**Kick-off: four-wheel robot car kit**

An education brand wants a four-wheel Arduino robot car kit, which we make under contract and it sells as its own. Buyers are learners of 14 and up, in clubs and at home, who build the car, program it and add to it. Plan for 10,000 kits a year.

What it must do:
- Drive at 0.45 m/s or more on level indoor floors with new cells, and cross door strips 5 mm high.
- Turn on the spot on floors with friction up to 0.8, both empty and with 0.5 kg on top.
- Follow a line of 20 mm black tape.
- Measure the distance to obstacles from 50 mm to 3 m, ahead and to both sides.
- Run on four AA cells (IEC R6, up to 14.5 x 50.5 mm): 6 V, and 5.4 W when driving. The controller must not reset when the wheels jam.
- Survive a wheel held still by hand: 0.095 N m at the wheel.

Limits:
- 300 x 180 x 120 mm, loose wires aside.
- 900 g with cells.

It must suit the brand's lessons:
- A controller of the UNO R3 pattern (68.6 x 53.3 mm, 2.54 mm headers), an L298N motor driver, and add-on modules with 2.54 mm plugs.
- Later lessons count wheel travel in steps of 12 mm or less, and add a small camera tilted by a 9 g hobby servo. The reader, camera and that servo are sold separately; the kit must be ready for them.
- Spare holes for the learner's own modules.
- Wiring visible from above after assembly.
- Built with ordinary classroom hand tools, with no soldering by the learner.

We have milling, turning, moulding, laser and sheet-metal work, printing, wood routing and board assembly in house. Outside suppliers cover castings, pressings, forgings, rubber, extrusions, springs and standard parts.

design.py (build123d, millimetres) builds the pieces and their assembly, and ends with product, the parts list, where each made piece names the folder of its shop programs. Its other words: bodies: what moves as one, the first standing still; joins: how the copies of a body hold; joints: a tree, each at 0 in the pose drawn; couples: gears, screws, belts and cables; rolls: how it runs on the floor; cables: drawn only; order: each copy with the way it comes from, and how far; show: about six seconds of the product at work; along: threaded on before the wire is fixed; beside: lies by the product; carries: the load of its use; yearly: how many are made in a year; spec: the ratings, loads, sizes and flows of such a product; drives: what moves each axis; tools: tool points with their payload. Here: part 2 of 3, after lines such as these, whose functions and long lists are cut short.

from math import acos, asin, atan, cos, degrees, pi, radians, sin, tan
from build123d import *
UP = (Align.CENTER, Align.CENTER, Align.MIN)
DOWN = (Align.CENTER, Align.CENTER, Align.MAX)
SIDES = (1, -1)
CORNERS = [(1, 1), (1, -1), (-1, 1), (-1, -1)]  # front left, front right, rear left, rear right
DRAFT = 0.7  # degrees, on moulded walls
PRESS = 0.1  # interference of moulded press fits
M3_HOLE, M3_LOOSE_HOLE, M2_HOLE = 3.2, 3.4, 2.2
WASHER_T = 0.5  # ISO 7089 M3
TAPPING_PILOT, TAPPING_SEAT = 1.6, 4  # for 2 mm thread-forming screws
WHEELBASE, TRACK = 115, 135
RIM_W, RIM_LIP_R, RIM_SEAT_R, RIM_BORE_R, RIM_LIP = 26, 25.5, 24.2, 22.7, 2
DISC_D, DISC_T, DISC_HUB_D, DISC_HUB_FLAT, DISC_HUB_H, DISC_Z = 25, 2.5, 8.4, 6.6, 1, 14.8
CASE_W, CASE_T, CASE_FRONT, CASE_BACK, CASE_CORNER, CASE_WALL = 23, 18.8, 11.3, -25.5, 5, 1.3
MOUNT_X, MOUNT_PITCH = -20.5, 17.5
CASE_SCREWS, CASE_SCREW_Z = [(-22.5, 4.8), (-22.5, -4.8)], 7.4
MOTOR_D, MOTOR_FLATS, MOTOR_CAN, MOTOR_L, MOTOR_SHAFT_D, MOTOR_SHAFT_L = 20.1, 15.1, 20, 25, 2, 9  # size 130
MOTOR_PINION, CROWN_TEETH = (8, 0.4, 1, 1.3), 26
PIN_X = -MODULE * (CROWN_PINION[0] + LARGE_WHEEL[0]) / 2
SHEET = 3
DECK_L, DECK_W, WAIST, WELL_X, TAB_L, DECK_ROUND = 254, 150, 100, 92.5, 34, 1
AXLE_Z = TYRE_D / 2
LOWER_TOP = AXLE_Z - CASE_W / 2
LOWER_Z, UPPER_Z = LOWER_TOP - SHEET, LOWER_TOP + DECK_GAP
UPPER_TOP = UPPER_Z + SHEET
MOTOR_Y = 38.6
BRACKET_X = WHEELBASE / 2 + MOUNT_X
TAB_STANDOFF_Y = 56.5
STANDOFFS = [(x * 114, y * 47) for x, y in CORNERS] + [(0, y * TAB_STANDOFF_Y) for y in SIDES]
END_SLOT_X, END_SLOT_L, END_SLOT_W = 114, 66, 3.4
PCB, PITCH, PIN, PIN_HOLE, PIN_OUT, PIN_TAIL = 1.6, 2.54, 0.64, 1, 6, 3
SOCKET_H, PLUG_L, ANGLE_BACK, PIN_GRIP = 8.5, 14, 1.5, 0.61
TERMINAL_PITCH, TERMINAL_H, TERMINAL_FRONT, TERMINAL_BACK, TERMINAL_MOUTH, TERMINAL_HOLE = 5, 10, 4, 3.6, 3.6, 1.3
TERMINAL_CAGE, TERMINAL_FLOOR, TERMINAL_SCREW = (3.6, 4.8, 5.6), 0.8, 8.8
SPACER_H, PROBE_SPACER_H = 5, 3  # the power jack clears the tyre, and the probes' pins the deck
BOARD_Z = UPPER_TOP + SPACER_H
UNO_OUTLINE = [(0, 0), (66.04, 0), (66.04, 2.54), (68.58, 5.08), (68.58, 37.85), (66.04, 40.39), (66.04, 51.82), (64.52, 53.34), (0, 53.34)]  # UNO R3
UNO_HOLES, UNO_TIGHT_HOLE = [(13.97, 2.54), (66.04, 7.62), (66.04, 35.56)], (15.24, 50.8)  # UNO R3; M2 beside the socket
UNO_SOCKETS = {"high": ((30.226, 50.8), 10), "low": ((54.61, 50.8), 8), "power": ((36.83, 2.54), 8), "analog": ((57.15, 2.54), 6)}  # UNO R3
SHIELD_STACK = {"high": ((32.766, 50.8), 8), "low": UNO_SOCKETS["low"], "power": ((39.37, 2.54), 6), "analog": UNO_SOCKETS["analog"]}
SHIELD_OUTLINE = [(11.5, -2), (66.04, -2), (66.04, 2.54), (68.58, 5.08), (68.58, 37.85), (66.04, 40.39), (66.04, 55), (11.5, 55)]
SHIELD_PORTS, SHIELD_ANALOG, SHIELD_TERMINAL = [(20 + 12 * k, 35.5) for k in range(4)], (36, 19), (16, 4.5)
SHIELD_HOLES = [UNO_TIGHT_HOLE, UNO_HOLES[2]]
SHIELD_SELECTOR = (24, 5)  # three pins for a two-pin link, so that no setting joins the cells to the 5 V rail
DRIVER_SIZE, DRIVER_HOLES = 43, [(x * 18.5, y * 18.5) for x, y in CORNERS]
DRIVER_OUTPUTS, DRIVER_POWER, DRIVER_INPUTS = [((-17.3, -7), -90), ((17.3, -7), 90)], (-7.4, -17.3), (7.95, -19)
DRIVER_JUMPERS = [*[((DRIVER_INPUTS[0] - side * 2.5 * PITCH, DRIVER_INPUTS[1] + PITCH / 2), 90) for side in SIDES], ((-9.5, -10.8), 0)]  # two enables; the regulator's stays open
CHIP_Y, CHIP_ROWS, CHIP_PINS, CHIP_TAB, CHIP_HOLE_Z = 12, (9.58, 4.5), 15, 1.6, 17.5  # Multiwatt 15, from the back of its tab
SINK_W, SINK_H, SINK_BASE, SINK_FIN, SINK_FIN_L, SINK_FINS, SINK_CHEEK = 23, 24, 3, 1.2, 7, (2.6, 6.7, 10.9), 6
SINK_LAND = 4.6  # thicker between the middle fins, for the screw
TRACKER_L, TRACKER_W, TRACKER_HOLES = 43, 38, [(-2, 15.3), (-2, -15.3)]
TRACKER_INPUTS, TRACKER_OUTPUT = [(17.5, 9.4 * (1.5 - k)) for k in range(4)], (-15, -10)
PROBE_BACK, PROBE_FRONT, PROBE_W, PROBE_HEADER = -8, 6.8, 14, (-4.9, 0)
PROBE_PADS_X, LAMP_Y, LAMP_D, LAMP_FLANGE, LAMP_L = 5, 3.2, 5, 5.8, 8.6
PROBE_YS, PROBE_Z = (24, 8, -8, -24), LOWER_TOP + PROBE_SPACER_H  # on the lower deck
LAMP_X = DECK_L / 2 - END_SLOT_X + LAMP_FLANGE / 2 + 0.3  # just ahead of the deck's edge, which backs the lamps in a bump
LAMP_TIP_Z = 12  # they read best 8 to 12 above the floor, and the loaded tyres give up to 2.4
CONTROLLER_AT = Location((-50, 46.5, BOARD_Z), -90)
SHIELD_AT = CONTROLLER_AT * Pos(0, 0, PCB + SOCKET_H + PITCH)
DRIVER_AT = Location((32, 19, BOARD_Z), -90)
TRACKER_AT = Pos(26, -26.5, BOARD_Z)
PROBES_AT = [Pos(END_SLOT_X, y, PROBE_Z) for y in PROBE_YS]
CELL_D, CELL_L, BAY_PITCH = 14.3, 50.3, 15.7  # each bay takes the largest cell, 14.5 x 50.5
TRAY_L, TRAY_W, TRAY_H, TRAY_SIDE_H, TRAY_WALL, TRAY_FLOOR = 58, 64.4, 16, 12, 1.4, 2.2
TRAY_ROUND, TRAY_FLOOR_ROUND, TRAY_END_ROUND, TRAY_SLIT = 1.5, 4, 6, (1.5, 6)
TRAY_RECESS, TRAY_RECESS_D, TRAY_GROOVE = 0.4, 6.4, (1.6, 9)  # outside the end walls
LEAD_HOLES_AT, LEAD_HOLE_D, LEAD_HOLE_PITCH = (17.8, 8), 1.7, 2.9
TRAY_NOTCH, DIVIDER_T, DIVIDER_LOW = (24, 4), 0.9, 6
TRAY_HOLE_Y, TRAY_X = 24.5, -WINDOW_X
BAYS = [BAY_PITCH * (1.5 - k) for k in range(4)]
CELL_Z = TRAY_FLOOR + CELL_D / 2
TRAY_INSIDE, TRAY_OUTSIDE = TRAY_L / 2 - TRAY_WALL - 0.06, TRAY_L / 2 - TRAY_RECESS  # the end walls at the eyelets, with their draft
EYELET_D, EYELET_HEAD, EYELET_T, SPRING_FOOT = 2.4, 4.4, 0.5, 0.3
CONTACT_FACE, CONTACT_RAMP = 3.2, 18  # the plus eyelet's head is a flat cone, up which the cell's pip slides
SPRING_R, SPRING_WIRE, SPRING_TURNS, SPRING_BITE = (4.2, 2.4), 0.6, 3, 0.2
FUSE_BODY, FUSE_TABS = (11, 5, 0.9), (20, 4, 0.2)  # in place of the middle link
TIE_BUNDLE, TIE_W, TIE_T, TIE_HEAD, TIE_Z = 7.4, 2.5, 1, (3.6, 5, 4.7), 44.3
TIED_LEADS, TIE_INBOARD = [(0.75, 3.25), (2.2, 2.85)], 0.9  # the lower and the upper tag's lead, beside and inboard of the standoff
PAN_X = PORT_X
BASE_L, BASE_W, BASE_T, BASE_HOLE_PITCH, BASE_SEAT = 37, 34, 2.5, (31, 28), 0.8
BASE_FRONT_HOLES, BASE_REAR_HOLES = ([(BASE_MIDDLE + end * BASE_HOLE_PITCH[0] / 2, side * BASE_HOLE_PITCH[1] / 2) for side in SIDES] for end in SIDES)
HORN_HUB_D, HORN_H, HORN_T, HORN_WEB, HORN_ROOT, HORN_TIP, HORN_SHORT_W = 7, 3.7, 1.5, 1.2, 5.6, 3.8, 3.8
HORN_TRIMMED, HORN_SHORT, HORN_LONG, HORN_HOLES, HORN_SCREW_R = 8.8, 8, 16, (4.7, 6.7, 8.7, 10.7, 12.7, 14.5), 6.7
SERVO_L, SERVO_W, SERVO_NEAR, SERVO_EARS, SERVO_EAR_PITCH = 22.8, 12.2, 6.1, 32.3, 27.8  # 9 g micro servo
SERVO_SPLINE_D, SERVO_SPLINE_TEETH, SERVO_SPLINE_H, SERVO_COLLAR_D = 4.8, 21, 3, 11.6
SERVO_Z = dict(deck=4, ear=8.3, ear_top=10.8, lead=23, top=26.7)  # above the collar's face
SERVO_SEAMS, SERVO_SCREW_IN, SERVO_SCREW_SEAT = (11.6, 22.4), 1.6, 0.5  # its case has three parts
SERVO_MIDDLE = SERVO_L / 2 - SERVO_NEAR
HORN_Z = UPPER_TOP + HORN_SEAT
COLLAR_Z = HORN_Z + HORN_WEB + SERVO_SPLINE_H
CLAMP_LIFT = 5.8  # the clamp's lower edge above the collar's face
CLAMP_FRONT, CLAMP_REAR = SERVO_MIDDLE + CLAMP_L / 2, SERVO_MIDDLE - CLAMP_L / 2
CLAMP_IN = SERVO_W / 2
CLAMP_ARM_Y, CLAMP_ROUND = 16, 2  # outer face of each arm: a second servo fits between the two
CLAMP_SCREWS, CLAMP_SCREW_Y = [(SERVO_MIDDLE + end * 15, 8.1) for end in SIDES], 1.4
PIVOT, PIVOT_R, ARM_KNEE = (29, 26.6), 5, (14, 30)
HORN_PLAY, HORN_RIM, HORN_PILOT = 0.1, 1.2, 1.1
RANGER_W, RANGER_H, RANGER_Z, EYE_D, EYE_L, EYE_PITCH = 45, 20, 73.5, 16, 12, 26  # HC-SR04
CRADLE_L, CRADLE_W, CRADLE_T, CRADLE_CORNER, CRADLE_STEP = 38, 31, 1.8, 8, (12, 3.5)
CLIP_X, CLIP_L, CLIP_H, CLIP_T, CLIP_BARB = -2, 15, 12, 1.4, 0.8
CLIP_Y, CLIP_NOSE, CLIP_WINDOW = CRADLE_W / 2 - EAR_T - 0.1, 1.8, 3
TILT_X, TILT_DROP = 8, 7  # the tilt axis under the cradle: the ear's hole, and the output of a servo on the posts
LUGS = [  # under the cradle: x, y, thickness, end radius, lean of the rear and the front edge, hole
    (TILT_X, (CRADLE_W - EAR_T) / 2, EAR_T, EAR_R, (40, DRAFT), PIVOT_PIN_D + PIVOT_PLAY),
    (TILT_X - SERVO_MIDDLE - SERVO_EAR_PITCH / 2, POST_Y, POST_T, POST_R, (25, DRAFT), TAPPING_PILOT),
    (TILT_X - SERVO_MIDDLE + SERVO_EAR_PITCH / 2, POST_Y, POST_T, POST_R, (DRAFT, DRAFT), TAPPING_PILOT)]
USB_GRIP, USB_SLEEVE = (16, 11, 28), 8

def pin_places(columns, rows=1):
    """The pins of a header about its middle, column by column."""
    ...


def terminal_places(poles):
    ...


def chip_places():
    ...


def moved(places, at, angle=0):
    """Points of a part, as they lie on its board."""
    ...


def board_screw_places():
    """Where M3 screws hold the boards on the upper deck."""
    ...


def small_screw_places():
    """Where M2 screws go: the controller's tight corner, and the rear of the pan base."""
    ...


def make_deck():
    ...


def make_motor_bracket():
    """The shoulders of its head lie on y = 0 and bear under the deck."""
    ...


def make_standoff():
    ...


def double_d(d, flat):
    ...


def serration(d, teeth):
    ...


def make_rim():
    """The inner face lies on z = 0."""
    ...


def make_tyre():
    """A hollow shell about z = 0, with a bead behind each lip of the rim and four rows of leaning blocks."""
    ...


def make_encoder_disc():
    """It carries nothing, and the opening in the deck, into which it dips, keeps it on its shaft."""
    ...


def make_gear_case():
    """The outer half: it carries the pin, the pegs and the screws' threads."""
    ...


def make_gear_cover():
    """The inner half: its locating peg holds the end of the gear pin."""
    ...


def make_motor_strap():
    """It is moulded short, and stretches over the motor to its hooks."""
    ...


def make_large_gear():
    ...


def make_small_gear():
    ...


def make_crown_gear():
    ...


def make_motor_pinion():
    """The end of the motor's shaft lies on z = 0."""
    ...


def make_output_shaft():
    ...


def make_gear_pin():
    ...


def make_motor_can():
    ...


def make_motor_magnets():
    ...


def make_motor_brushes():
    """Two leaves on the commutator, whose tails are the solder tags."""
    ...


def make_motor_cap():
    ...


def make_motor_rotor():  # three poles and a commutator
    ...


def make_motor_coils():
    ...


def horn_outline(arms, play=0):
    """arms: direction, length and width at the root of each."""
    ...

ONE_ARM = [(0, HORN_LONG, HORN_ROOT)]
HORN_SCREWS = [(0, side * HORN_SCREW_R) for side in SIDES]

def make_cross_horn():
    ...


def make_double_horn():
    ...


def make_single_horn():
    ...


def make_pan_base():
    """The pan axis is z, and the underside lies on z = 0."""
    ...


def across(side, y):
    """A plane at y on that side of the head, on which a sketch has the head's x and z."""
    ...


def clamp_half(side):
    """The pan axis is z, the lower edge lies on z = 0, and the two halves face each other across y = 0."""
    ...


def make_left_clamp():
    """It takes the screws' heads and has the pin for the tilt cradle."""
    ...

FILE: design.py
def make_right_clamp():
    """It takes the screws' threads, and a rim on its arm keys a tilt servo's one-armed horn."""
    with BuildPart() as clamp:
        add(clamp_half(-1))
        with BuildSketch(across(-1, CLAMP_ARM_Y)):
            with Locations(Location(PIVOT, 180)):
                add(horn_outline(ONE_ARM, HORN_PLAY + HORN_RIM))
                add(horn_outline(ONE_ARM, HORN_PLAY), mode=Mode.SUBTRACT)
        extrude(amount=HORN_T)
        with BuildSketch(Plane.XZ):
            with Locations(PIVOT):
                Circle(HORN_HUB_D / 2 + HORN_PLAY)
            with Locations((PIVOT[0] - HORN_HOLES[-2], PIVOT[1])):  # for a screw through the horn's arm
                Circle(HORN_PILOT / 2)
        extrude(amount=CLAMP_ARM_Y, mode=Mode.SUBTRACT)
        with BuildSketch(Plane.XZ):
            with Locations(CLAMP_SCREWS):
                Circle(TAPPING_PILOT / 2)
        extrude(amount=CLAMP_IN + 0.5, mode=Mode.SUBTRACT)
    return clamp.part


def make_tilt_cradle():
    """The plate's underside lies on z = 0: camera clips above it, pivot ear and servo posts below."""
    with BuildPart() as cradle:
        with BuildSketch() as plate:
            Rectangle(CRADLE_L, CRADLE_W)
            fillet(plate.vertices().group_by(Axis.X)[0], CRADLE_CORNER)
            with Locations((CRADLE_L / 2, -CRADLE_W / 2)):
                Rectangle(*CRADLE_STEP, align=(Align.MAX, Align.MIN), mode=Mode.SUBTRACT)
            with Locations((CRADLE_L / 2, 5)):
                Circle(4, mode=Mode.SUBTRACT)  # for the camera's lead
            with Locations((CLIP_X, 0)), GridLocations(0, 2 * CLIP_Y - CLIP_WINDOW, 1, 2):
                Rectangle(CLIP_L, CLIP_WINDOW, mode=Mode.SUBTRACT)  # frees the barbs
        extrude(amount=CRADLE_T)
        for side in SIDES:
            inner, top = CLIP_Y, CRADLE_T + CLIP_H
            with BuildPart():
                with BuildSketch(Plane.YZ.offset(CLIP_X)):
                    points = [(inner, CRADLE_T), (inner + CLIP_T, CRADLE_T), (inner + CLIP_T - 0.3, top), (inner, top), (inner - CLIP_BARB, top - 1),
                              (inner - CLIP_BARB, top - CLIP_NOSE), (inner - 0.12, top - CLIP_NOSE)]
                    Polygon([(side * y, z) for y, z in points][::side], align=None)
                extrude(amount=CLIP_L, both=True)
                with BuildSketch(Plane.XY.offset(CRADLE_T)):
                    with Locations((CLIP_X, 0)):
                        Rectangle(CLIP_L, 2 * CRADLE_W)
                extrude(amount=CLIP_H, taper=1, mode=Mode.INTERSECT)
        with BuildSketch(Plane.XY.offset(CRADLE_T)):  # stops before and behind the camera
            with Locations((2 - CRADLE_L / 2, 0)):
                Rectangle(CLIP_T, 14)
            with Locations((CRADLE_L / 2 - 5, -6)):
                Rectangle(CLIP_T, 6)
        extrude(amount=3, taper=1)
        for x, y, thick, end, leans, hole in LUGS:
            roots = [(x + way * (end / cos(radians(lean)) + TILT_DROP * tan(radians(lean))), 0) for way, lean in zip((-1, 1), leans)]
            knees = [(x + way * end * cos(radians(lean)), -TILT_DROP - end * sin(radians(lean))) for way, lean in zip((-1, 1), leans)]
            with BuildPart():
                with BuildSketch(Plane.XZ.offset(-y)):
                    with BuildLine():
                        Polyline(knees[0], *roots, knees[1])
                        ThreePointArc(knees[1], (x, -TILT_DROP - end), knees[0])
                    make_face()
                    with Locations((x, -TILT_DROP)):
                        Circle(hole / 2, mode=Mode.SUBTRACT)
                extrude(amount=thick, both=True)
                with BuildSketch(Plane.XY.reverse()):
                    with Locations((x, -y)):
                        Rectangle(CRADLE_L, thick)
                extrude(amount=2 * TILT_DROP, taper=DRAFT, mode=Mode.INTERSECT)
    return cradle.part


# The servo's collar lies on z = 0 and its output points to -z; the long end of the case is toward +x.

def servo_screw_places():
    return [(SERVO_MIDDLE + x * (SERVO_L / 2 - SERVO_SCREW_IN), y * (SERVO_W / 2 - SERVO_SCREW_IN), SERVO_Z["top"] - SERVO_SCREW_SEAT) for x, y in CORNERS]


def make_servo_case():
    with BuildPart() as case:
        for wall, mode in ((0, Mode.ADD), (0.8, Mode.SUBTRACT)):
            with BuildSketch(Plane.XY.offset(SERVO_Z["deck"] + wall)):
                with Locations((SERVO_MIDDLE, 0)):
                    RectangleRounded(SERVO_L - 2 * wall, SERVO_W - 2 * wall, 0.6)
            extrude(amount=SERVO_Z["top"] - SERVO_Z["deck"] - 2 * wall, mode=mode)
            with BuildSketch(Plane.XY.offset(wall)):
                Circle(SERVO_COLLAR_D / 2 - wall)
                with Locations((SERVO_COLLAR_D / 2 + 0.2, 0)):
                    Circle(2.8 - wall)
            extrude(amount=SERVO_Z["deck"], mode=mode)
            if mode == Mode.ADD:
                with BuildSketch(Plane.XY.offset(SERVO_Z["ear"])):
                    with Locations((SERVO_MIDDLE, 0)):
                        RectangleRounded(SERVO_EARS, SERVO_W, 0.8)
                        with GridLocations(SERVO_EAR_PITCH, 0, 2, 1):
                            Circle(1, mode=Mode.SUBTRACT)
                        with GridLocations(SERVO_EARS - 1, 0, 2, 1):
                            Rectangle(2.4, 1.1, mode=Mode.SUBTRACT)
                extrude(amount=SERVO_Z["ear_top"] - SERVO_Z["ear"])
        with Locations((SERVO_MIDDLE, 0, SERVO_Z["ear"])):  # the floor under the gears
            Box(SERVO_L - 1, SERVO_W - 1, 1, align=UP)
        Cylinder(SERVO_SPLINE_D / 2 + 0.05, 2, mode=Mode.SUBTRACT)
        Cylinder(0.75, SERVO_Z["ear"] + 1, align=UP, mode=Mode.SUBTRACT)
        with Locations((-SERVO_NEAR, 0, SERVO_Z["lead"])):
            Box(2, 4.2, 1.6, mode=Mode.SUBTRACT)
        with Locations(servo_screw_places()):
            Cylinder(1.2, SERVO_SCREW_SEAT, align=UP, mode=Mode.SUBTRACT)
        with BuildSketch(*[Plane.XY.offset(z) for z in SERVO_SEAMS]):
            with Locations((SERVO_MIDDLE, 0)):
                Rectangle(SERVO_L + 1, SERVO_W + 1)
                RectangleRounded(SERVO_L - 0.3, SERVO_W - 0.3, 0.5, mode=Mode.SUBTRACT)
        extrude(amount=0.2, mode=Mode.SUBTRACT)
    return case.part


def make_servo_screws():
    """The heads of the four screws that close the case, without their shanks"""
    with BuildPart() as heads:
        with Locations(servo_screw_places()):
            Cylinder(1.1, SERVO_SCREW_SEAT, align=UP)
            with Locations((0, 0, SERVO_SCREW_SEAT)):
                Box(1.4, 0.3, SERVO_SCREW_SEAT, mode=Mode.SUBTRACT)
                Box(0.3, 1.4, SERVO_SCREW_SEAT, mode=Mode.SUBTRACT)
    return heads.part


def make_servo_output():
    with BuildPart() as output:
        extrude(serration(SERVO_SPLINE_D, SERVO_SPLINE_TEETH), -SERVO_SPLINE_H)
        Cylinder(SERVO_SPLINE_D / 2, 1, align=UP)
        with Locations((0, 0, 0.9)):
            Cylinder(4.6, 2.6, align=UP)  # output gear, teeth left off
            Cylinder(0.7, SERVO_Z["ear"], align=UP)  # turns the potentiometer
        with Locations((0, 0, -SERVO_SPLINE_H)):
            Cylinder(1, SERVO_SPLINE_H + 1, align=UP, mode=Mode.SUBTRACT)
    return output.part


def make_servo_gears():
    """The three idler gears and the motor's pinion, teeth left off"""
    pin, top = SERVO_COLLAR_D / 2 + 0.2, SERVO_Z["ear"]
    with BuildPart() as gears:
        for x, r, low, high in ((pin, 1.3, 0.8, top), (pin, 4.4, 4.9, 5.9), (0, 4.6, 6.1, 7.1), (pin, 4.6, 7.3, top), (2 * pin - 0.3, 1.1, 6.8, top)):
            with Locations((x, 0, low)):
                Cylinder(r, high - low, align=UP)
        Cylinder(0.8, top, align=UP, mode=Mode.SUBTRACT)
    return gears.part


def make_servo_motor():
    with BuildPart() as motor:
        with BuildSketch(Plane.XY.offset(SERVO_Z["ear"] + 1)):
            with Locations((SERVO_COLLAR_D, 0)):
                add(double_d(10, 8), rotation=90)
        extrude(amount=SERVO_Z["lead"] - SERVO_Z["ear"] - 1.4)
    return motor.part


def make_servo_board():
    """The control board, with its chip and the potentiometer on three legs."""
    with BuildPart() as board:
        with Locations((SERVO_MIDDLE + 0.5, 0, SERVO_Z["lead"])):
            Box(SERVO_L - 4, SERVO_W - 3, 0.8)
        with Locations((1, 0, SERVO_Z["lead"])):
            Box(5, 4, 1.9, align=UP)
        with Locations((0, 0, SERVO_Z["ear"] + 1)):
            Box(9, 9, 4.5, align=UP)
            with GridLocations(0, 2.5, 1, 3):
                Box(0.4, 0.8, SERVO_Z["lead"] - SERVO_Z["ear"] - 1, align=UP)
    return board.part


# The ranger's back lies on z = 0; it looks along +z, and its pins are toward +y.

RANGER_HEADER = (0, RANGER_H / 2 - ANGLE_BACK)


def make_ranger_board():
    with BuildPart() as board:
        with BuildSketch():
            Rectangle(RANGER_W, RANGER_H)
            with GridLocations(RANGER_W - 3.6, RANGER_H - 3.6, 2, 2):
                Circle(0.9, mode=Mode.SUBTRACT)
            with Locations(moved(pin_places(4), RANGER_HEADER)):
                Circle(PIN_HOLE / 2, mode=Mode.SUBTRACT)
        extrude(amount=PCB)
    return board.part


def make_ranger_cans():
    """The two transducers and the crystal."""
    with BuildPart() as cans:
        with Locations((0, 0, PCB)), GridLocations(EYE_PITCH, 0, 2, 1):
            Cylinder(EYE_D / 2, EYE_L, align=UP)
        fillet(cans.edges().group_by(Axis.Z)[-1], 0.6)
        with Locations((0, 0, PCB + 2)), GridLocations(EYE_PITCH, 0, 2, 1):
            Cylinder(EYE_D / 2 - 1.6, EYE_L, align=UP, mode=Mode.SUBTRACT)
        with BuildSketch(Plane.XY.offset(PCB)):
            with Locations((0, 3 - RANGER_H / 2)):
                SlotOverall(10.5, 4)
        extrude(amount=3.5)
    return cans.part


def make_ranger_gauzes():
    with BuildPart() as gauzes:
        with BuildSketch(Plane.XY.offset(PCB + EYE_L - 1)):
            with GridLocations(EYE_PITCH, 0, 2, 1):
                Circle(EYE_D / 2 - 1.6)
        extrude(amount=0.3)
    return gauzes.part


def make_ranger_chips():
    with BuildPart() as chips:
        with Locations((16.5, -3), (-16.5, -3)):
            Box(4, 8.7, 1.5, align=DOWN)
        with Locations((0, -7)):
            Box(8.7, 4, 1.5, align=DOWN)
    return chips.part


# ---------------------------------------------------------------- battery

def tray_room():
    with BuildPart() as room:
        with BuildSketch(Plane.XY.offset(TRAY_SIDE_H).reverse()):
            Rectangle(TRAY_L - 2 * TRAY_WALL, TRAY_W - 2.2)
        extrude(amount=TRAY_SIDE_H - TRAY_FLOOR, taper=DRAFT)
        fillet(room.edges().group_by(Axis.Z)[0].filter_by(Axis.X), TRAY_FLOOR_ROUND)
    return room.part


def tray_notch():
    """A finger notch through both side walls."""
    with BuildPart() as notch:
        with BuildSketch(Plane.XZ):
            with Locations((0, TRAY_SIDE_H)):
                Trapezoid(*TRAY_NOTCH, 70, rotation=180, align=(Align.CENTER, Align.MIN))
        extrude(amount=TRAY_W, both=True)
    return notch.part


def tray_slits():
    """Slits part the side walls from the end walls, whose top corners are round."""
    wide, deep = TRAY_SLIT
    with BuildPart() as slits:
        with Locations([(x * (TRAY_L / 2 - TRAY_WALL - wide / 2), y * TRAY_W / 2, TRAY_SIDE_H - deep) for x, y in CORNERS]):
            Box(wide, 4 * TRAY_WALL, TRAY_H, align=UP)
        with BuildSketch(*[Plane.YZ.offset(x * (TRAY_L - TRAY_WALL) / 2) for x in SIDES]):
            with Locations([(y * TRAY_W / 2, TRAY_H) for y in SIDES]):
                Rectangle(2 * TRAY_END_ROUND, 2 * TRAY_END_ROUND)
            RectangleRounded(TRAY_W, 2 * TRAY_H, TRAY_END_ROUND, mode=Mode.SUBTRACT)
        extrude(amount=TRAY_WALL, both=True)
    return slits.part


def make_battery_tray():
    """The cells lie along x, and the underside is on z = 0."""
    with BuildPart() as tray:
        with BuildSketch(Plane.XY.offset(TRAY_SIDE_H).reverse()):
            Rectangle(TRAY_L, TRAY_W)
        extrude(amount=TRAY_SIDE_H, taper=DRAFT)
        fillet(tray.edges().group_by(Axis.Z)[0].filter_by(Axis.X), TRAY_ROUND)
        add(tray_room(), mode=Mode.SUBTRACT)
        with BuildPart():  # the end walls stand higher
            with BuildSketch(Plane.XY.offset(TRAY_SIDE_H)):
                with GridLocations(TRAY_L - TRAY_WALL, 0, 2, 1):
                    Rectangle(TRAY_WALL, TRAY_W)
            extrude(amount=TRAY_H - TRAY_SIDE_H, taper=DRAFT)
        with BuildPart():  # dividers, low in the middle
            with BuildSketch(Plane.XY.offset(TRAY_FLOOR)):
                with GridLocations(0, BAY_PITCH, 1, len(BAYS) - 1):
                    Rectangle(TRAY_L - TRAY_WALL, DIVIDER_T + 0.2)
            extrude(amount=TRAY_SIDE_H - TRAY_FLOOR, taper=DRAFT)
            with BuildSketch(Plane.XZ):
                with Locations((0, TRAY_SIDE_H)):
                    Trapezoid(TRAY_L - 16, TRAY_SIDE_H - DIVIDER_LOW, 45, rotation=180, align=(Align.CENTER, Align.MIN))
            extrude(amount=TRAY_W, both=True, mode=Mode.SUBTRACT)
        add(tray_notch(), mode=Mode.SUBTRACT)
        add(tray_slits(), mode=Mode.SUBTRACT)
        with Locations([(0, side * TRAY_HOLE_Y, TRAY_FLOOR) for side in SIDES]):
            CounterSinkHole(M3_HOLE / 2, 3.4, counter_sink_angle=90)  # for ISO 10642 M3
        for end in SIDES:
            with BuildSketch(Plane.YZ.offset(end * TRAY_OUTSIDE)):
                with Locations([(y, CELL_Z) for y in BAYS]):
                    Circle(TRAY_RECESS_D / 2)
                with Locations((0, CELL_Z)):
                    Rectangle(*TRAY_GROOVE)
            extrude(amount=end * TRAY_WALL, mode=Mode.SUBTRACT)
            with BuildSketch(Plane.YZ.offset(end * TRAY_L / 2)):
                with Locations([(y, CELL_Z) for y in BAYS]):
                    Circle(EYELET_D / 2)
                with Locations(LEAD_HOLES_AT), GridLocations(0, LEAD_HOLE_PITCH, 1, 3):
                    Circle(LEAD_HOLE_D / 2)
            extrude(amount=-end * 2 * TRAY_WALL, mode=Mode.SUBTRACT)
    return tray.part


def eyelet(under, ramp=None):
    """As set: its inner head lies over z = 0, the wall's inner face, on a contact of that thickness. With a ramp, that head is a cone."""
    wall = TRAY_OUTSIDE - TRAY_INSIDE
    with BuildPart() as part:
        with Locations((0, 0, -wall)):
            Cylinder(EYELET_HEAD / 2, EYELET_T, align=DOWN)
            fillet(part.edges().group_by(Axis.Z)[0], 0.3)
            Cylinder(EYELET_D / 2, wall + under, align=UP)
        with Locations((0, 0, under)):
            if ramp:
                Cone(CONTACT_FACE / 2 + EYELET_T / tan(radians(ramp)), CONTACT_FACE / 2, EYELET_T, align=UP)
            else:
                Cylinder(EYELET_HEAD / 2, EYELET_T, align=UP)
                fillet(part.edges().group_by(Axis.Z)[-1], 0.3)
        Hole(EYELET_D / 2 - 0.3)
    return part.part


def make_plus_eyelet():
    return eyelet(0, CONTACT_RAMP)


def make_spring_eyelet():
    return eyelet(SPRING_FOOT)


def make_contact_spring():
    """A conical spring, 8 long when free, as the cell squeezes it with 5 N; its foot lies on z = 0."""
    wide, narrow = SPRING_R
    start = SPRING_FOOT + SPRING_WIRE / 2 - 0.1
    high = 2 * TRAY_INSIDE - EYELET_T - CELL_L + SPRING_BITE - SPRING_WIRE / 2 - start
    with BuildPart() as spring:
        with BuildLine():
            coil = Helix(high / SPRING_TURNS, high, wide, center=(0, 0, start), cone_angle=-degrees(acos(high / (high ** 2 + (wide - narrow) ** 2) ** 0.5)))
        with BuildSketch(Plane(coil @ 0, z_dir=coil % 0)):
            Circle(SPRING_WIRE / 2)
        sweep(is_frenet=True)
        with BuildSketch():  # the flat inner turn under the eyelet
            Circle(EYELET_HEAD / 2)
            Rectangle(wide + SPRING_WIRE / 2, 1, align=(Align.MIN, Align.CENTER))
            Circle(EYELET_D / 2, mode=Mode.SUBTRACT)
        extrude(amount=SPRING_FOOT)
    return spring.part


def make_cell_fuse():
    """Its tabs lie on z = 0."""
    with BuildPart() as fuse:
        for size in (FUSE_BODY, FUSE_TABS):
            Box(*size, align=UP)
    return fuse.part


def make_cable_tie():
    """Drawn tight about z, with its tail cut off."""
    with BuildPart() as tie:
        with Locations((TIE_BUNDLE / 2, 0)):
            Box(*TIE_HEAD, align=(Align.MIN, Align.CENTER, Align.CENTER))
        fillet(tie.edges().filter_by(Axis.X), 0.8)
        Cylinder(TIE_BUNDLE / 2 + TIE_T, TIE_W)
        Cylinder(TIE_BUNDLE / 2, TIE_W, mode=Mode.SUBTRACT)
    return tie.part


def make_cell():
    with BuildPart() as cell:
        Cylinder(CELL_D / 2, CELL_L - 1.2, align=UP)
        chamfer(cell.edges().filter_by(GeomType.CIRCLE), 0.4)
        Cylinder(2.55, CELL_L, align=UP)
    return cell.part


# ---------------------------------------------------------------- boards and what stands on them

def bare_board(outline, screws, pins, terminals=()):
    """pins, terminals: the holes of the parts that are pieces of their own."""
    with BuildPart() as board:
        with BuildSketch():
            Polygon(outline, align=None)
            for places, d in ((screws, M3_HOLE), (pins, PIN_HOLE), (terminals, TERMINAL_HOLE)):
                if places:
                    with Locations(places):
                        Circle(d / 2, mode=Mode.SUBTRACT)
        extrude(amount=PCB)
    return board.part


def rectangle(x0, x1, width):
    return [(x0, -width / 2), (x1, -width / 2), (x1, width / 2), (x0, width / 2)]


DRIVER_OUTLINE = rectangle(-DRIVER_SIZE / 2, DRIVER_SIZE / 2, DRIVER_SIZE)
TRACKER_OUTLINE = rectangle(-TRACKER_L / 2, TRACKER_L / 2, TRACKER_W)
PROBE_OUTLINE = rectangle(PROBE_BACK, PROBE_FRONT, PROBE_W)


def make_controller_board():
    return bare_board(UNO_OUTLINE, [*UNO_HOLES, UNO_TIGHT_HOLE], [p for at, n in UNO_SOCKETS.values() for p in moved(pin_places(n), at)])


def make_shield_board():
    pins = [p for at, n in SHIELD_STACK.values() for p in moved(pin_places(n), at)]
    pins += [p for at in SHIELD_PORTS for p in moved(pin_places(4, 3), at)] + moved(pin_places(6, 3), SHIELD_ANALOG) + moved(pin_places(3), SHIELD_SELECTOR, 90)
    return bare_board(SHIELD_OUTLINE, SHIELD_HOLES, pins, moved(terminal_places(2), SHIELD_TERMINAL, -90))


def make_driver_board():
    pins = moved(chip_places(), (0, CHIP_Y)) + moved(pin_places(4), DRIVER_INPUTS) + [p for jumper in DRIVER_JUMPERS for p in moved(pin_places(2), *jumper)]
    terminals = moved(terminal_places(3), DRIVER_POWER) + [p for output in DRIVER_OUTPUTS for p in moved(terminal_places(2), *output)]
    return bare_board(DRIVER_OUTLINE, DRIVER_HOLES, pins, terminals)


def make_tracker_board():
    return bare_board(TRACKER_OUTLINE, TRACKER_HOLES, [p for at in TRACKER_INPUTS for p in moved(pin_places(3), at, -90)] + moved(pin_places(6), TRACKER_OUTPUT, 90))


def make_probe_board():
    return bare_board(PROBE_OUTLINE, [(0, 0)], moved(pin_places(3), PROBE_HEADER, 90)
                      + [p for side in SIDES for p in moved(pin_places(2), (PROBE_PADS_X, side * LAMP_Y), 90)])


# A part's origin is on the face of its board. Angled headers point to +y, and wires enter terminals from -y.

ANGLED = Location((0, ANGLE_BACK, PITCH / 2), (-90, 0, 0))  # where the bar of an angled header lies


def make_header_bar(columns, rows=1):
    with BuildPart() as bar:
        with BuildSketch():
            Rectangle(columns * PITCH, rows * PITCH)
            with GridLocations(PITCH, rows * PITCH, columns + 1, 2):
                Rectangle(0.6, 0.6, rotation=45, mode=Mode.SUBTRACT)
            with Locations(pin_places(columns, rows)):
                Rectangle(PIN_GRIP, PIN_GRIP, mode=Mode.SUBTRACT)
        extrude(amount=PITCH)
    return bar.part


def make_header_pins(columns, rows=1):
    with BuildPart() as pins:
        with Locations([(x, y, -PIN_TAIL) for x, y in pin_places(columns, rows)]):
            Box(PIN, PIN, PIN_TAIL + PITCH + PIN_OUT, align=UP)
    return pins.part


def make_angled_pins(columns):
    with BuildPart() as pins:
        with Locations([(x, 0, PITCH / 2 + PIN / 2) for x, _ in pin_places(columns)]):
            Box(PIN, PIN, PIN_TAIL + PITCH / 2 + PIN / 2, align=DOWN)
            Box(PIN, ANGLE_BACK + PITCH + PIN_OUT, PIN, align=(Align.CENTER, Align.MIN, Align.MAX))
    return pins.part


def make_socket(columns):
    with BuildPart() as socket:
        Box(columns * PITCH, PITCH, SOCKET_H, align=UP)
        with Locations(pin_places(columns)):
            Box(PIN, PIN, PIN_TAIL, align=DOWN)
        with Locations([(x, y, SOCKET_H) for x, y in pin_places(columns)]):
            Box(PIN_GRIP, PIN_GRIP, PIN_OUT + 0.5, align=DOWN, mode=Mode.SUBTRACT)
            Box(2 * PIN, 2 * PIN, 0.4, align=DOWN, mode=Mode.SUBTRACT)
    return socket.part


def make_plug(ways, length=PLUG_L):
    """Crimp housings side by side; the mouth lies on z = 0."""
    with BuildPart() as plug:
        with BuildSketch():
            Rectangle(ways * PITCH - 0.06, PITCH - 0.06)
            if ways > 1:
                with GridLocations(PITCH, PITCH, ways - 1, 2):
                    Rectangle(0.4, 0.4, rotation=45, mode=Mode.SUBTRACT)
        extrude(amount=length)
        with Locations(pin_places(ways)):
            Box(PIN_GRIP, PIN_GRIP, PIN_OUT + 0.3, align=UP, mode=Mode.SUBTRACT)
        if length == PLUG_L:
            with Locations([(x, y, length) for x, y in pin_places(ways)]):
                Box(1.6, 1.6, PLUG_L - PIN_OUT, align=DOWN, mode=Mode.SUBTRACT)
    return plug.part

def make_terminal_clamps(poles):
    with BuildPart() as clamps:
        with Locations([(x, y, TERMINAL_FLOOR) for x, y in terminal_places(poles)]):
            Cylinder(0.5, PIN_TAIL + TERMINAL_FLOOR, align=DOWN)
            Box(*TERMINAL_CAGE, align=UP)
            Cylinder(1.7, TERMINAL_SCREW - TERMINAL_FLOOR, align=UP)
        with Locations([(x, y, TERMINAL_MOUTH) for x, y in terminal_places(poles)]):
            Box(3.2, 3.6, 3.4, align=(Align.CENTER, Align.MAX, Align.CENTER), mode=Mode.SUBTRACT)
        with Locations([(x, y, TERMINAL_SCREW) for x, y in terminal_places(poles)]):
            Box(4, 0.6, 1.2, mode=Mode.SUBTRACT)
    return clamps.part


def make_terminal_housing(poles):
    with BuildPart() as housing:
        with BuildSketch(Plane.YZ):
            Polygon((-TERMINAL_FRONT, 0), (TERMINAL_BACK, 0), (TERMINAL_BACK, 6.8), (TERMINAL_BACK - 0.6, TERMINAL_H),
                    (1.2 - TERMINAL_FRONT, TERMINAL_H), (-TERMINAL_FRONT, 6.8), align=None)
        extrude(amount=poles * TERMINAL_PITCH / 2, both=True)
        with Locations([(x, y, TERMINAL_FLOOR) for x, y in terminal_places(poles)]):
            Cylinder(0.5, TERMINAL_FLOOR, align=DOWN, mode=Mode.SUBTRACT)
            Box(TERMINAL_CAGE[0] - PRESS, *TERMINAL_CAGE[1:], align=UP, mode=Mode.SUBTRACT)
            Cylinder(1.75, TERMINAL_H, align=UP, mode=Mode.SUBTRACT)
        with Locations([(x, y, TERMINAL_MOUTH) for x, y in terminal_places(poles)]):
            Box(3.4, TERMINAL_FRONT, 4, align=(Align.CENTER, Align.MAX, Align.CENTER), mode=Mode.SUBTRACT)
    return housing.part


def make_bridge_chip():
    """Multiwatt 15, upright; the back of its tab lies on y = 0."""
    with BuildPart() as chip:
        with Locations((0, 0, 4.5)):
            Box(20, 4.6, 9.5, align=(Align.CENTER, Align.MAX, Align.MIN))
            Box(20, CHIP_TAB, CHIP_HOLE_Z - 1.5, align=(Align.CENTER, Align.MAX, Align.MIN))
        with Locations((0, 0, CHIP_HOLE_Z)):
            Cylinder(1.85, 10, rotation=(90, 0, 0), mode=Mode.SUBTRACT)
        for x, y in chip_places():
            with Locations((x, y, 3.5)):
                Box(0.7, 0.5, PIN_TAIL + 3.5, align=DOWN)
                Box(0.7, -y - 2.5, 0.5, align=(Align.CENTER, Align.MIN, Align.MAX))
            with Locations((x, -2.75, 3)):
                Box(0.7, 0.5, 1.5, align=UP)
    return chip.part


def sink_section():
    """The chip's face lies on y = 0: fins behind it, a cheek at each side of the chip."""
    with BuildSketch() as section:
        Rectangle(SINK_W, SINK_BASE, align=(Align.CENTER, Align.MIN))
        Rectangle(2 * SINK_FINS[0], SINK_LAND, align=(Align.CENTER, Align.MIN))
        with Locations([(side * x, SINK_BASE) for x in SINK_FINS for side in SIDES]):
            Rectangle(SINK_FIN, SINK_FIN_L, align=(Align.CENTER, Align.MIN))
        with GridLocations(SINK_W - SINK_FIN, 0, 2, 1):
            Rectangle(SINK_FIN, SINK_CHEEK, align=(Align.CENTER, Align.MAX))
        fillet(section.vertices().filter_by(lambda v: abs(v.Y) > 0.1), 0.4)
    return section.sketch


def make_heat_sink():
    with BuildPart() as sink:
        extrude(sink_section(), SINK_H)
        with Locations((0, 0, CHIP_HOLE_Z)):
            Cylinder(1.5, 2 * SINK_LAND, rotation=(90, 0, 0), mode=Mode.SUBTRACT)  # M3
    return sink.part


def make_probe_lamp():
    """A 5 mm lamp or receiver, its leads bent over the deck's edge so that it looks at the floor."""
    reach, drop, lead, rise = LAMP_X - PROBE_PADS_X, PROBE_Z + PCB - LAMP_TIP_Z - LAMP_L, 0.5, 0.8
    with BuildPart() as lamp:
        with Locations((reach, 0, -drop)):
            Cylinder(LAMP_D / 2, LAMP_L, align=DOWN)
            fillet(lamp.edges().group_by(Axis.Z)[0], LAMP_D / 2 - 0.1)
            Cylinder(LAMP_FLANGE / 2, 1, align=DOWN)
        with Locations((0, 0, rise)), GridLocations(0, PITCH, 1, 2):
            Box(lead, lead, rise + PIN_TAIL, align=DOWN)
            Box(reach, lead, lead, align=(Align.MIN, Align.CENTER, Align.MAX))
            with Locations((reach, 0, 0)):
                Box(lead, lead, rise + drop, align=DOWN)
    return lamp.part


def make_usb_grip():
    """It lies on z = 0, its front on x = 0, and the cable leaves toward -x."""
    wide, high, long = USB_GRIP
    body = long - USB_SLEEVE
    with BuildPart() as grip:
        Box(body, wide, high, align=(Align.MAX, Align.CENTER, Align.MIN))
        fillet(grip.edges().filter_by(Axis.X), 2)
        with BuildSketch(Plane.XY, Plane.XY.offset(high)):  # a sunk panel on each face
            with Locations((-body / 2, 0)):
                RectangleRounded(body - 4, wide - 6, 2)
        extrude(amount=0.4, both=True, mode=Mode.SUBTRACT)
        with Locations((-body / 2, 0, high / 2)), GridLocations(2.4, wide, 5, 2):  # finger grooves
            Box(1.2, 1, high - 4, mode=Mode.SUBTRACT)
        with Locations((-body, 0, high / 2)):
            Cone(4.5, 3, USB_SLEEVE, rotation=(0, -90, 0), align=UP)
        with BuildSketch(*[Plane.YZ.offset(-body - x) for x in (2, 4, 6)]):  # the sleeve's ribs
            with Locations((0, high / 2)):
                Circle(5)
                Circle(2.7, mode=Mode.SUBTRACT)
        extrude(amount=0.8, mode=Mode.SUBTRACT)
    return grip.part


def make_usb_shell(wide, high, corner, windows=False):
    """USB type A (12 x 4.5, two latch windows a face) or type B (8 x 7.3, two corners cut)."""
    with BuildPart() as shell:
        with BuildSketch(Plane.YZ) as mouth:
            with Locations((0, USB_GRIP[1] / 2)):
                Rectangle(wide, high)
            chamfer(mouth.vertices().group_by(Axis.Y)[-1], corner)
            with Locations((0, USB_GRIP[1] / 2)):
                Rectangle(wide - 2 * corner - 1, high / 2, mode=Mode.SUBTRACT)
        extrude(amount=12)
        if windows:
            with Locations((6, 0, USB_GRIP[1] / 2)), GridLocations(0, 4.5, 1, 2):
                Box(2, 2.5, high, mode=Mode.SUBTRACT)
    return shell.part


# ---------------------------------------------------------------- fasteners

def make_screw(d, length, head_d, head_h, point=0.36):
    """Pan head with a cross recess; a long point makes it a thread-forming screw."""
    with BuildPart() as screw:
        with BuildSketch(Plane.XZ):
            with BuildLine():
                Polyline((0.29 * head_d, head_h), (0, head_h), (0, -length), (max(d / 2 - point, 0.1 * d), -length), (d / 2, point - length),
                         (d / 2, 0), (head_d / 2, 0), (head_d / 2, 0.45 * head_h))
                SagittaArc((head_d / 2, 0.45 * head_h), (0.29 * head_d, head_h), -0.1 * head_h)
            make_face()
        revolve(axis=Axis.Z)
        with Locations((0, 0, head_h)):
            Box(0.5 * head_d, 0.12 * head_d, head_h, mode=Mode.SUBTRACT)
            Box(0.12 * head_d, 0.5 * head_d, head_h, mode=Mode.SUBTRACT)
    return screw.part


def make_countersunk_screw(length):
    with BuildPart() as screw:
        Cylinder(1.5, length, align=DOWN)
        Cone(1.5, 3.36, 1.86, align=DOWN)
        with BuildSketch():
            RegularPolygon(1, 6, major_radius=False)
        extrude(amount=-1.1, mode=Mode.SUBTRACT)
    return screw.part


def make_nut(d, flats, high):
    with BuildPart() as nut:
        Cylinder(0.59 * flats, high, align=UP)
        chamfer(nut.edges().filter_by(GeomType.CIRCLE), 0.08 * flats)
        with BuildSketch():
            RegularPolygon(flats / 2, 6, major_radius=False)
        extrude(amount=high, mode=Mode.INTERSECT)
        Hole(d / 2)
    return nut.part


def make_spacer(bore, d, high):
    with BuildPart() as spacer:
        Cylinder(d / 2, high, align=UP)
        Hole(bore / 2)
    return spacer.part


# ---------------------------------------------------------------- places

FLIP = Rot(180, 0, 0)
GEARBOXES = [Location(Plane((x * WHEELBASE / 2, y * MOTOR_Y, AXLE_Z), x_dir=(x, 0, 0), z_dir=(0, -y, 0))) for x, y in CORNERS]
MOTOR_IN_CASE = Location(Plane((CASE_BACK, 0, 0), x_dir=(0, 1, 0), z_dir=(1, 0, 0)))
MOTORS = [at * MOTOR_IN_CASE for at in GEARBOXES]
WHEELS = [Location(Plane((x * WHEELBASE / 2, y * (TRACK - RIM_W) / 2, AXLE_Z), x_dir=(1, 0, 0), z_dir=(0, y, 0))) for x, y in CORNERS]
BRACKETS = [Pos(x * BRACKET_X, y * (MOTOR_Y + out * (CASE_T + SHEET) / 2) + SHEET / 2, LOWER_Z) * Rot(90, 0, 0) for out in (-1, 1) for x, y in CORNERS]
MOUNTS = [at * Pos(MOUNT_X, side * MOUNT_PITCH / 2) for at in GEARBOXES for side in SIDES]
BASE_AT, SERVO_AT, CLAMP_AT = Pos(PAN_X, 0, UPPER_TOP), Pos(PAN_X, 0, COLLAR_Z), Pos(PAN_X, 0, COLLAR_Z + CLAMP_LIFT)
RANGER_AT = Location(Plane((PAN_X + CLAMP_FRONT, 0, RANGER_Z), x_dir=(0, 1, 0), z_dir=(1, 0, 0)))
RANGER_HEADER_AT = RANGER_AT * Pos(*RANGER_HEADER) * Rot(0, 180, 0)
TRAY_AT = Pos(TRAY_X, 0, UPPER_TOP)
PLUS_WAYS = [1, -1, 1, -1]  # every other cell is turned round


def tray_end(bay, way):
    """The inner face of an end wall, with z toward the cell."""
    return TRAY_AT * Pos(way * TRAY_INSIDE, BAYS[bay], CELL_Z) * Rot(0, -90 * way, 0)


def on(board, at, angle=0):
    return board * Location((*at, PCB), angle)


def port_pins(block, columns, row):
    """The middle of some pins of a port on the shield. Rows: -1 signal, 0 supply, 1 ground."""
    count = 6 if block == SHIELD_ANALOG else 4
    return block[0] + (sum(columns) / len(columns) - (count - 1) / 2) * PITCH, block[1] + row * PITCH


STACK_AT = {name: SHIELD_AT * Pos(*at) * FLIP for name, (at, _) in SHIELD_STACK.items()}
PROBE_HEADERS = [on(at, PROBE_HEADER, 90) for at in PROBES_AT]
TRACKER_HEADERS = [on(TRACKER_AT, at, -90) for at in TRACKER_INPUTS]
TRACKER_OUTPUT_AT = on(TRACKER_AT, TRACKER_OUTPUT, 90)
JUMPERS_AT = [on(DRIVER_AT, *jumper) for jumper in DRIVER_JUMPERS]
SELECTOR_AT = on(SHIELD_AT, SHIELD_SELECTOR, 90)
CAPS = {"Header pins 2-1": JUMPERS_AT[0], "Header pins 2-2": JUMPERS_AT[1], "Header pins 3-1": SELECTOR_AT * Pos(PITCH / 2, 0)}  # the selector is set to the cells
TERMINALS_AT = [*[on(DRIVER_AT, *output) for output in DRIVER_OUTPUTS], on(SHIELD_AT, SHIELD_TERMINAL, -90)]
POWER_AT = on(DRIVER_AT, DRIVER_POWER)
SEATED = Pos(0, 0, PITCH)
PLUGS = {  # ways, the place of its mouth, the pins that it grips
    **{f"probe {k + 1}": (3, at * ANGLED * SEATED, f"Angled pins 3-{k + 1}") for k, at in enumerate(PROBE_HEADERS)},
    **{f"tracker {k + 1}": (3, at * ANGLED * SEATED, f"Angled pins 3-{k + 5}") for k, at in enumerate(TRACKER_HEADERS)},
    "tracker out": (6, TRACKER_OUTPUT_AT * ANGLED * SEATED, "Angled pins 6-1"),
    "driver in": (4, on(DRIVER_AT, DRIVER_INPUTS) * SEATED, "Header pins 4-1"),
    "ranger": (4, RANGER_HEADER_AT * ANGLED * SEATED, "Ranger pins-1"),
    "D13 D12": (2, on(SHIELD_AT, port_pins(SHIELD_PORTS[0], (2, 3), -1)) * SEATED, "Port pins-1"),
    "D11 D10": (2, on(SHIELD_AT, port_pins(SHIELD_PORTS[1], (0, 1), -1)) * SEATED, "Port pins-2"),
    "D9": (3, on(SHIELD_AT, port_pins(SHIELD_PORTS[1], (2,), 0), 90) * SEATED, "Port pins-2"),
    "D6 D5": (2, on(SHIELD_AT, port_pins(SHIELD_PORTS[2], (1, 2), -1)) * SEATED, "Port pins-3"),
    "A0 to A3": (4, on(SHIELD_AT, port_pins(SHIELD_ANALOG, (0, 3), -1)) * SEATED, "Analog pins-1"),
    "tracker supply": (2, on(SHIELD_AT, port_pins(SHIELD_ANALOG, (5,), 0.5), 90) * SEATED, "Analog pins-1"),
    "ranger supply": (2, on(SHIELD_AT, port_pins(SHIELD_ANALOG, (0,), 0.5), 90) * SEATED, "Analog pins-1"),
    "driver supply": (1, on(SHIELD_AT, port_pins(SHIELD_ANALOG, (2,), 0)) * SEATED, "Analog pins-1"),
}
SPARES_Y = DECK_W / 2 + 80  # what the kit holds beyond the car's needs lies at its left side
USB_AT = [Pos(-10, SPARES_Y + side * 11) for side in SIDES]


def plugs_of(ways):
    return [name for name, plug in PLUGS.items() if plug[0] == ways]


def plug_copy(name):
    ways = PLUGS[name][0]
    return f"Plug {ways}-{plugs_of(ways).index(name) + 1}"


if __name__ == "__main__":
    deck, bracket, standoff = make_deck(), make_motor_bracket(), make_standoff()
    rim, tyre, disc = make_rim(), make_tyre(), make_encoder_disc()
    case, cover, strap, pin = make_gear_case(), make_gear_cover(), make_motor_strap(), make_gear_pin()
    pinion, crown, large, small, shaft = make_motor_pinion(), make_crown_gear(), make_large_gear(), make_small_gear(), make_output_shaft()
    can, magnets, cap, brushes, rotor, coils = make_motor_can(), make_motor_magnets(), make_motor_cap(), make_motor_brushes(), make_motor_rotor(), make_motor_coils()
    cell, spring, plus_eyelet, spring_eyelet = make_cell(), make_contact_spring(), make_plus_eyelet(), make_spring_eyelet()
    probe, lamp, usb_grip = make_probe_board(), make_probe_lamp(), make_usb_grip()
    bar, pins = ({n: make(n) for n in (2, 3, 4, 6, 8, 20)} for make in (make_header_bar, make_header_pins))
    port_bar, port_pin_set = make_header_bar(4, 3), make_header_pins(4, 3)
    angled, socket, plug = {n: make_angled_pins(n) for n in (3, 4, 6)}, {n: make_socket(n) for n in (6, 8, 10)}, {n: make_plug(n) for n in (1, 2, 3, 4, 6)}
    jumper, housing, clamps = make_plug(2, 7), make_terminal_housing(2), make_terminal_clamps(2)
    m3 = {length: make_screw(3, length, 5.6, 2.4) for length in (6, 8, 10, 12, 30)}
    m2 = {length: make_screw(2, length, 4, 1.6, 0.24) for length in (4, 8, 12)}
    case_screw, clamp_screw, horn_screw = make_screw(2, 14, 3.8, 1.66, 1.6), make_screw(2, 7, 3.8, 1.66, 1.6), make_screw(1.4, 6, 2.7, 1.16, 1.12)
    tray_screw, nut, small_nut = make_countersunk_screw(10), make_nut(3, 5.5, 2.4), make_nut(2, 4, 1.6)
    spacer, probe_spacer = make_spacer(M3_HOLE, 6, SPACER_H), make_spacer(M3_HOLE, 6, PROBE_SPACER_H)
    washer, tie = make_spacer(M3_HOLE, 7, WASHER_T), make_cable_tie()
    tight_corner, *base_rear = small_screw_places()
    base_front = [(PAN_X + x, y) for x, y in BASE_FRONT_HOLES]
    tray_screws = [(TRAY_X, side * TRAY_HOLE_Y) for side in SIDES]
    strips = [Pos(42, SPARES_Y + 6 + 14 * k, PITCH / 2) * Rot(90, 0, 0) for k in range(2)]

    assembly = Compound(children=[
        *[Pos(0, 0, z) * deck for z in (LOWER_Z, UPPER_Z)],  # Deck
        *[Pos(x, y, LOWER_TOP) * standoff for x, y in STANDOFFS],  # Standoff
        *[at * m3[8] for at in [Pos(x, y, LOWER_Z) * FLIP for x, y in STANDOFFS] + [Pos(x, y, UPPER_TOP) for x, y in STANDOFFS]],  # Deck screw
        *[at * bracket for at in BRACKETS],  # Motor bracket
        *[at * Pos(0, 0, -CASE_T / 2 - SHEET) * FLIP * m3[30] for at in MOUNTS],  # Motor screw
        *[at * Pos(0, 0, CASE_T / 2 + SHEET) * nut for at in MOUNTS],  # Motor nut
        *[at * FLIP * case for at in GEARBOXES],  # Gear case
        *[at * cover for at in GEARBOXES],  # Gear cover
        *[at * Pos(x, y, CASE_SCREW_Z) * case_screw for at in GEARBOXES for x, y in CASE_SCREWS],  # Case screw
        *[at * Pos(PIN_X, 0, CASE_WALL - CASE_T / 2) * pin for at in GEARBOXES],  # Gear pin
        *[at * Pos(PIN_X, 0) * crown for at in GEARBOXES],  # Crown gear
        *[at * large for at in GEARBOXES],  # Large gear
        *[at * Pos(PIN_X, 0) * small for at in GEARBOXES],  # Small gear
        *[at * shaft for at in GEARBOXES],  # Output shaft
        *[at * Location((0, 0, MOTOR_SHAFT_L), 180 / MOTOR_PINION[0]) * pinion for at in MOTORS],  # Motor pinion
        *[at * can for at in MOTORS],  # Motor can
        *[at * magnets for at in MOTORS],  # Motor magnets
        *[at * cap for at in MOTORS],  # Motor cap
        *[at * brushes for at in MOTORS],  # Motor brushes
        *[at * rotor for at in MOTORS],  # Motor rotor
        *[at * coils for at in MOTORS],  # Motor coils
        *[at * strap for at in GEARBOXES],  # Motor strap
        *[at * Pos(0, 0, DISC_Z) * disc for at in GEARBOXES],  # Encoder disc
        *[at * rim for at in WHEELS],  # Rim
        *[at * Pos(0, 0, RIM_W / 2) * tyre for at in WHEELS],  # Tyre
        BASE_AT * make_pan_base(),  # Pan base-1
        *[Pos(x, y, UPPER_TOP + BASE_T) * m3[10] for x, y in base_front],  # Base screw
        *[Pos(x, y, UPPER_TOP + BASE_T - BASE_SEAT) * m2[8] for x, y in base_rear],  # Small base screw
        Pos(PAN_X, 0, HORN_Z) * make_cross_horn(),  # Cross horn-1
        *[Pos(PAN_X + x, y, HORN_Z + HORN_T) * horn_screw for x, y in HORN_SCREWS],  # Horn screw
        Pos(PAN_X, 0, HORN_Z) * FLIP * m2[4],  # Spline screw-1
        SERVO_AT * make_servo_case(),  # Servo case-1
        SERVO_AT * make_servo_screws(),  # Servo screws-1
        SERVO_AT * make_servo_output(),  # Servo output-1
        SERVO_AT * make_servo_gears(),  # Servo gears-1
        SERVO_AT * make_servo_motor(),  # Servo motor-1
        SERVO_AT * make_servo_board(),  # Servo board-1
        CLAMP_AT * make_left_clamp(),  # Left clamp-1
        CLAMP_AT * make_right_clamp(),  # Right clamp-1
        *[CLAMP_AT * Pos(x, CLAMP_SCREW_Y, z) * Rot(-90, 0, 0) * clamp_screw for x, z in CLAMP_SCREWS],  # Clamp screw
        RANGER_AT * make_ranger_board(),  # Ranger board-1
        RANGER_AT * make_ranger_cans(),  # Ranger cans-1
        RANGER_AT * make_ranger_gauzes(),  # Ranger gauzes-1
        RANGER_AT * make_ranger_chips(),  # Ranger chips-1
        RANGER_HEADER_AT * angled[4],  # Ranger pins-1
        RANGER_HEADER_AT * ANGLED * bar[4],  # Ranger bar-1
        TRAY_AT * make_battery_tray(),  # Battery tray-1
        *[Pos(x, y, UPPER_TOP + TRAY_FLOOR - 0.04) * tray_screw for x, y in tray_screws],  # Tray screw
        *[tray_end(k, way) * plus_eyelet for k, way in enumerate(PLUS_WAYS)],  # Plus eyelet
        *[tray_end(k, -way) * spring_eyelet for k, way in enumerate(PLUS_WAYS)],  # Spring eyelet
        *[tray_end(k, -way) * spring for k, way in enumerate(PLUS_WAYS)],  # Contact spring
        TRAY_AT * Plane.YZ.location * Pos(0, CELL_Z, TRAY_OUTSIDE + EYELET_T) * make_cell_fuse(),  # Cell fuse-1
        *[tray_end(k, way) * Pos(0, 0, EYELET_T + CELL_L) * FLIP * cell for k, way in enumerate(PLUS_WAYS)],  # Cell
        CONTROLLER_AT * make_controller_board(),  # Controller board-1
        on(CONTROLLER_AT, UNO_SOCKETS["high"][0]) * socket[10],  # Socket 10-1
        *[on(CONTROLLER_AT, UNO_SOCKETS[name][0]) * socket[8] for name in ("low", "power")],  # Socket 8
        on(CONTROLLER_AT, UNO_SOCKETS["analog"][0]) * socket[6],  # Socket 6-1
        SHIELD_AT * make_shield_board(),  # Shield board-1
        *[STACK_AT[name] * bar[8] for name in ("high", "low")],  # Header bar 8
        *[STACK_AT[name] * pins[8] for name in ("high", "low")],  # Header pins 8
        *[STACK_AT[name] * bar[6] for name in ("power", "analog")],  # Header bar 6
        *[STACK_AT[name] * pins[6] for name in ("power", "analog")],  # Header pins 6
        *[on(SHIELD_AT, at) * port_bar for at in SHIELD_PORTS],  # Port bar
        *[on(SHIELD_AT, at) * port_pin_set for at in SHIELD_PORTS],  # Port pins
        on(SHIELD_AT, SHIELD_ANALOG) * make_header_bar(6, 3),  # Analog bar-1
        on(SHIELD_AT, SHIELD_ANALOG) * make_header_pins(6, 3),  # Analog pins-1
        SELECTOR_AT * bar[3],  # Header bar 3-1
        SELECTOR_AT * pins[3],  # Header pins 3-1
        DRIVER_AT * make_driver_board(),  # Driver board-1
        on(DRIVER_AT, (0, CHIP_Y)) * make_bridge_chip(),  # Bridge chip-1
        on(DRIVER_AT, (0, CHIP_Y)) * make_heat_sink(),  # Heat sink-1
        on(DRIVER_AT, (0, CHIP_Y - CHIP_TAB)) * Pos(0, 0, CHIP_HOLE_Z) * Rot(90, 0, 0) * m3[6],  # Sink screw-1
        on(DRIVER_AT, DRIVER_INPUTS) * bar[4],  # Header bar 4-1
        on(DRIVER_AT, DRIVER_INPUTS) * pins[4],  # Header pins 4-1
        *[at * bar[2] for at in JUMPERS_AT],  # Header bar 2
        *[at * pins[2] for at in JUMPERS_AT],  # Header pins 2
        *[at * SEATED * jumper for at in CAPS.values()],  # Jumper cap
        *[at * housing for at in TERMINALS_AT],  # Terminal housing 2
        *[at * clamps for at in TERMINALS_AT],  # Terminal clamps 2
        POWER_AT * make_terminal_housing(3),  # Terminal housing 3-1
        POWER_AT * make_terminal_clamps(3),  # Terminal clamps 3-1
        TRACKER_AT * make_tracker_board(),  # Tracker board-1
        *[at * probe for at in PROBES_AT],  # Probe board
        *[on(at, (PROBE_PADS_X, LAMP_Y)) * lamp for at in PROBES_AT],  # Infrared lamp
        *[on(at, (PROBE_PADS_X, -LAMP_Y)) * lamp for at in PROBES_AT],  # Infrared receiver
        *[at * ANGLED * bar[3] for at in PROBE_HEADERS + TRACKER_HEADERS],  # Angled bar 3
        *[at * angled[3] for at in PROBE_HEADERS + TRACKER_HEADERS],  # Angled pins 3
        TRACKER_OUTPUT_AT * ANGLED * bar[6],  # Angled bar 6-1
        TRACKER_OUTPUT_AT * angled[6],  # Angled pins 6-1
        *[PLUGS[name][1] * plug[1] for name in plugs_of(1)],  # Plug 1
        *[PLUGS[name][1] * plug[2] for name in plugs_of(2)],  # Plug 2
        *[PLUGS[name][1] * plug[3] for name in plugs_of(3)],  # Plug 3
        *[PLUGS[name][1] * plug[4] for name in plugs_of(4)],  # Plug 4
        *[PLUGS[name][1] * plug[6] for name in plugs_of(6)],  # Plug 6
        *[Pos(x, y, UPPER_TOP) * spacer for x, y in board_screw_places()],  # Board spacer
        *[Pos(x, y, BOARD_Z + PCB) * m3[12] for x, y in board_screw_places()],  # Board screw
        Pos(*tight_corner, UPPER_TOP) * make_spacer(M2_HOLE, 4, SPACER_H),  # Small spacer-1
        Pos(*tight_corner, BOARD_Z + PCB) * m2[12],  # Small board screw-1
        *[Pos(x, y, UPPER_Z) * FLIP * washer for x, y in tray_screws],  # Tray washer
        *[Pos(x, y, z) * FLIP * nut for places, z in ((board_screw_places() + base_front, UPPER_Z), (tray_screws, UPPER_Z - WASHER_T)) for x, y in places],  # Deck nut
        *[Pos(x, y, UPPER_Z) * FLIP * small_nut for x, y in small_screw_places()],  # Small nut
        *[Pos(END_SLOT_X, y, LOWER_TOP) * probe_spacer for y in PROBE_YS],  # Probe spacer
        *[Pos(END_SLOT_X, y, LOWER_Z) * FLIP * m3[12] for y in PROBE_YS],  # Probe screw
        *[at * Pos(0, 0, PCB) * nut for at in PROBES_AT],  # Probe nut
        *[Pos(0, side * (TAB_STANDOFF_Y - TIE_INBOARD), TIE_Z) * tie for side in SIDES],  # Cable tie
        Pos(100, SPARES_Y, CRADLE_T + CLIP_H) * FLIP * make_tilt_cradle(),  # Tilt cradle-1
        Pos(56, SPARES_Y - 13) * make_double_horn(),  # Double horn-1
        Pos(18, SPARES_Y - 13) * make_single_horn(),  # Single horn-1
        *[at * bar[20] for at in strips],  # Strip bar
        *[at * pins[20] for at in strips],  # Strip pins
        *[at * usb_grip for at in USB_AT],  # USB grip
        USB_AT[0] * make_usb_shell(12, 4.5, 0.3, windows=True),  # USB A shell-1
        USB_AT[1] * make_usb_shell(8, 7.3, 1.3),  # USB B shell-1
    ])


# ---------------------------------------------------------------- the product

UPWARD, DOWNWARD = [0, 0, 1], [0, 0, -1]
WHEEL_NAMES = ["front left", "front right", "rear left", "rear right"]
MOTOR = "brushed DC motor, size 130, knurled shaft, 6 V, 12500 rpm, 1 A and 3.6 mN m stalled"
SERVO = "hobby servo micro 9 g, 6 V, plastic gears, 0.15 N m"
RANGER = "ultrasonic ranger module HC-SR04, 5 V 15 mA"


def copies(name, *numbers):
    return [f"{name}-{k}" for k in numbers]


def point(at, x=0, y=0, z=0):
    return [round(v, 3) for v in (at * Pos(x, y, z)).position]


def way(at, x=0, y=0, z=0):
    return [round(v, 3) for v in (at * Pos(x, y, z)).position - at.position]


def made(name, material, finish, **words):
    return {name: {"folder": name.lower().replace(" ", "_"), "material": material, "finish": finish, **words}}


def bought(name, what, finish, material=None, **words):
    return {name: {"bought": what, "finish": finish, **({"material": material} if material else {}), **words}}


def header(bar_name, pins_name, what, colour="black"):
    return {**bought(bar_name, what, f"{colour} plastic", "PBT-GF30"), **bought(pins_name, what, "nickel", "brass C260")}


def female(d, pitch, start, end):
    return {"male": False, "d": d, "pitch": pitch, "from": [0, 0, start], "to": [0, 0, end]}


PIECES = {
    **made("Deck", "acrylic", "clear"),
    **made("Motor bracket", "acrylic", "clear"),
    **made("Gear case", "ABS", "#f2c318 plastic"),
    **made("Gear cover", "ABS", "#f2c318 plastic"),
    **made("Motor strap", "LDPE", "clear", flexible=True),
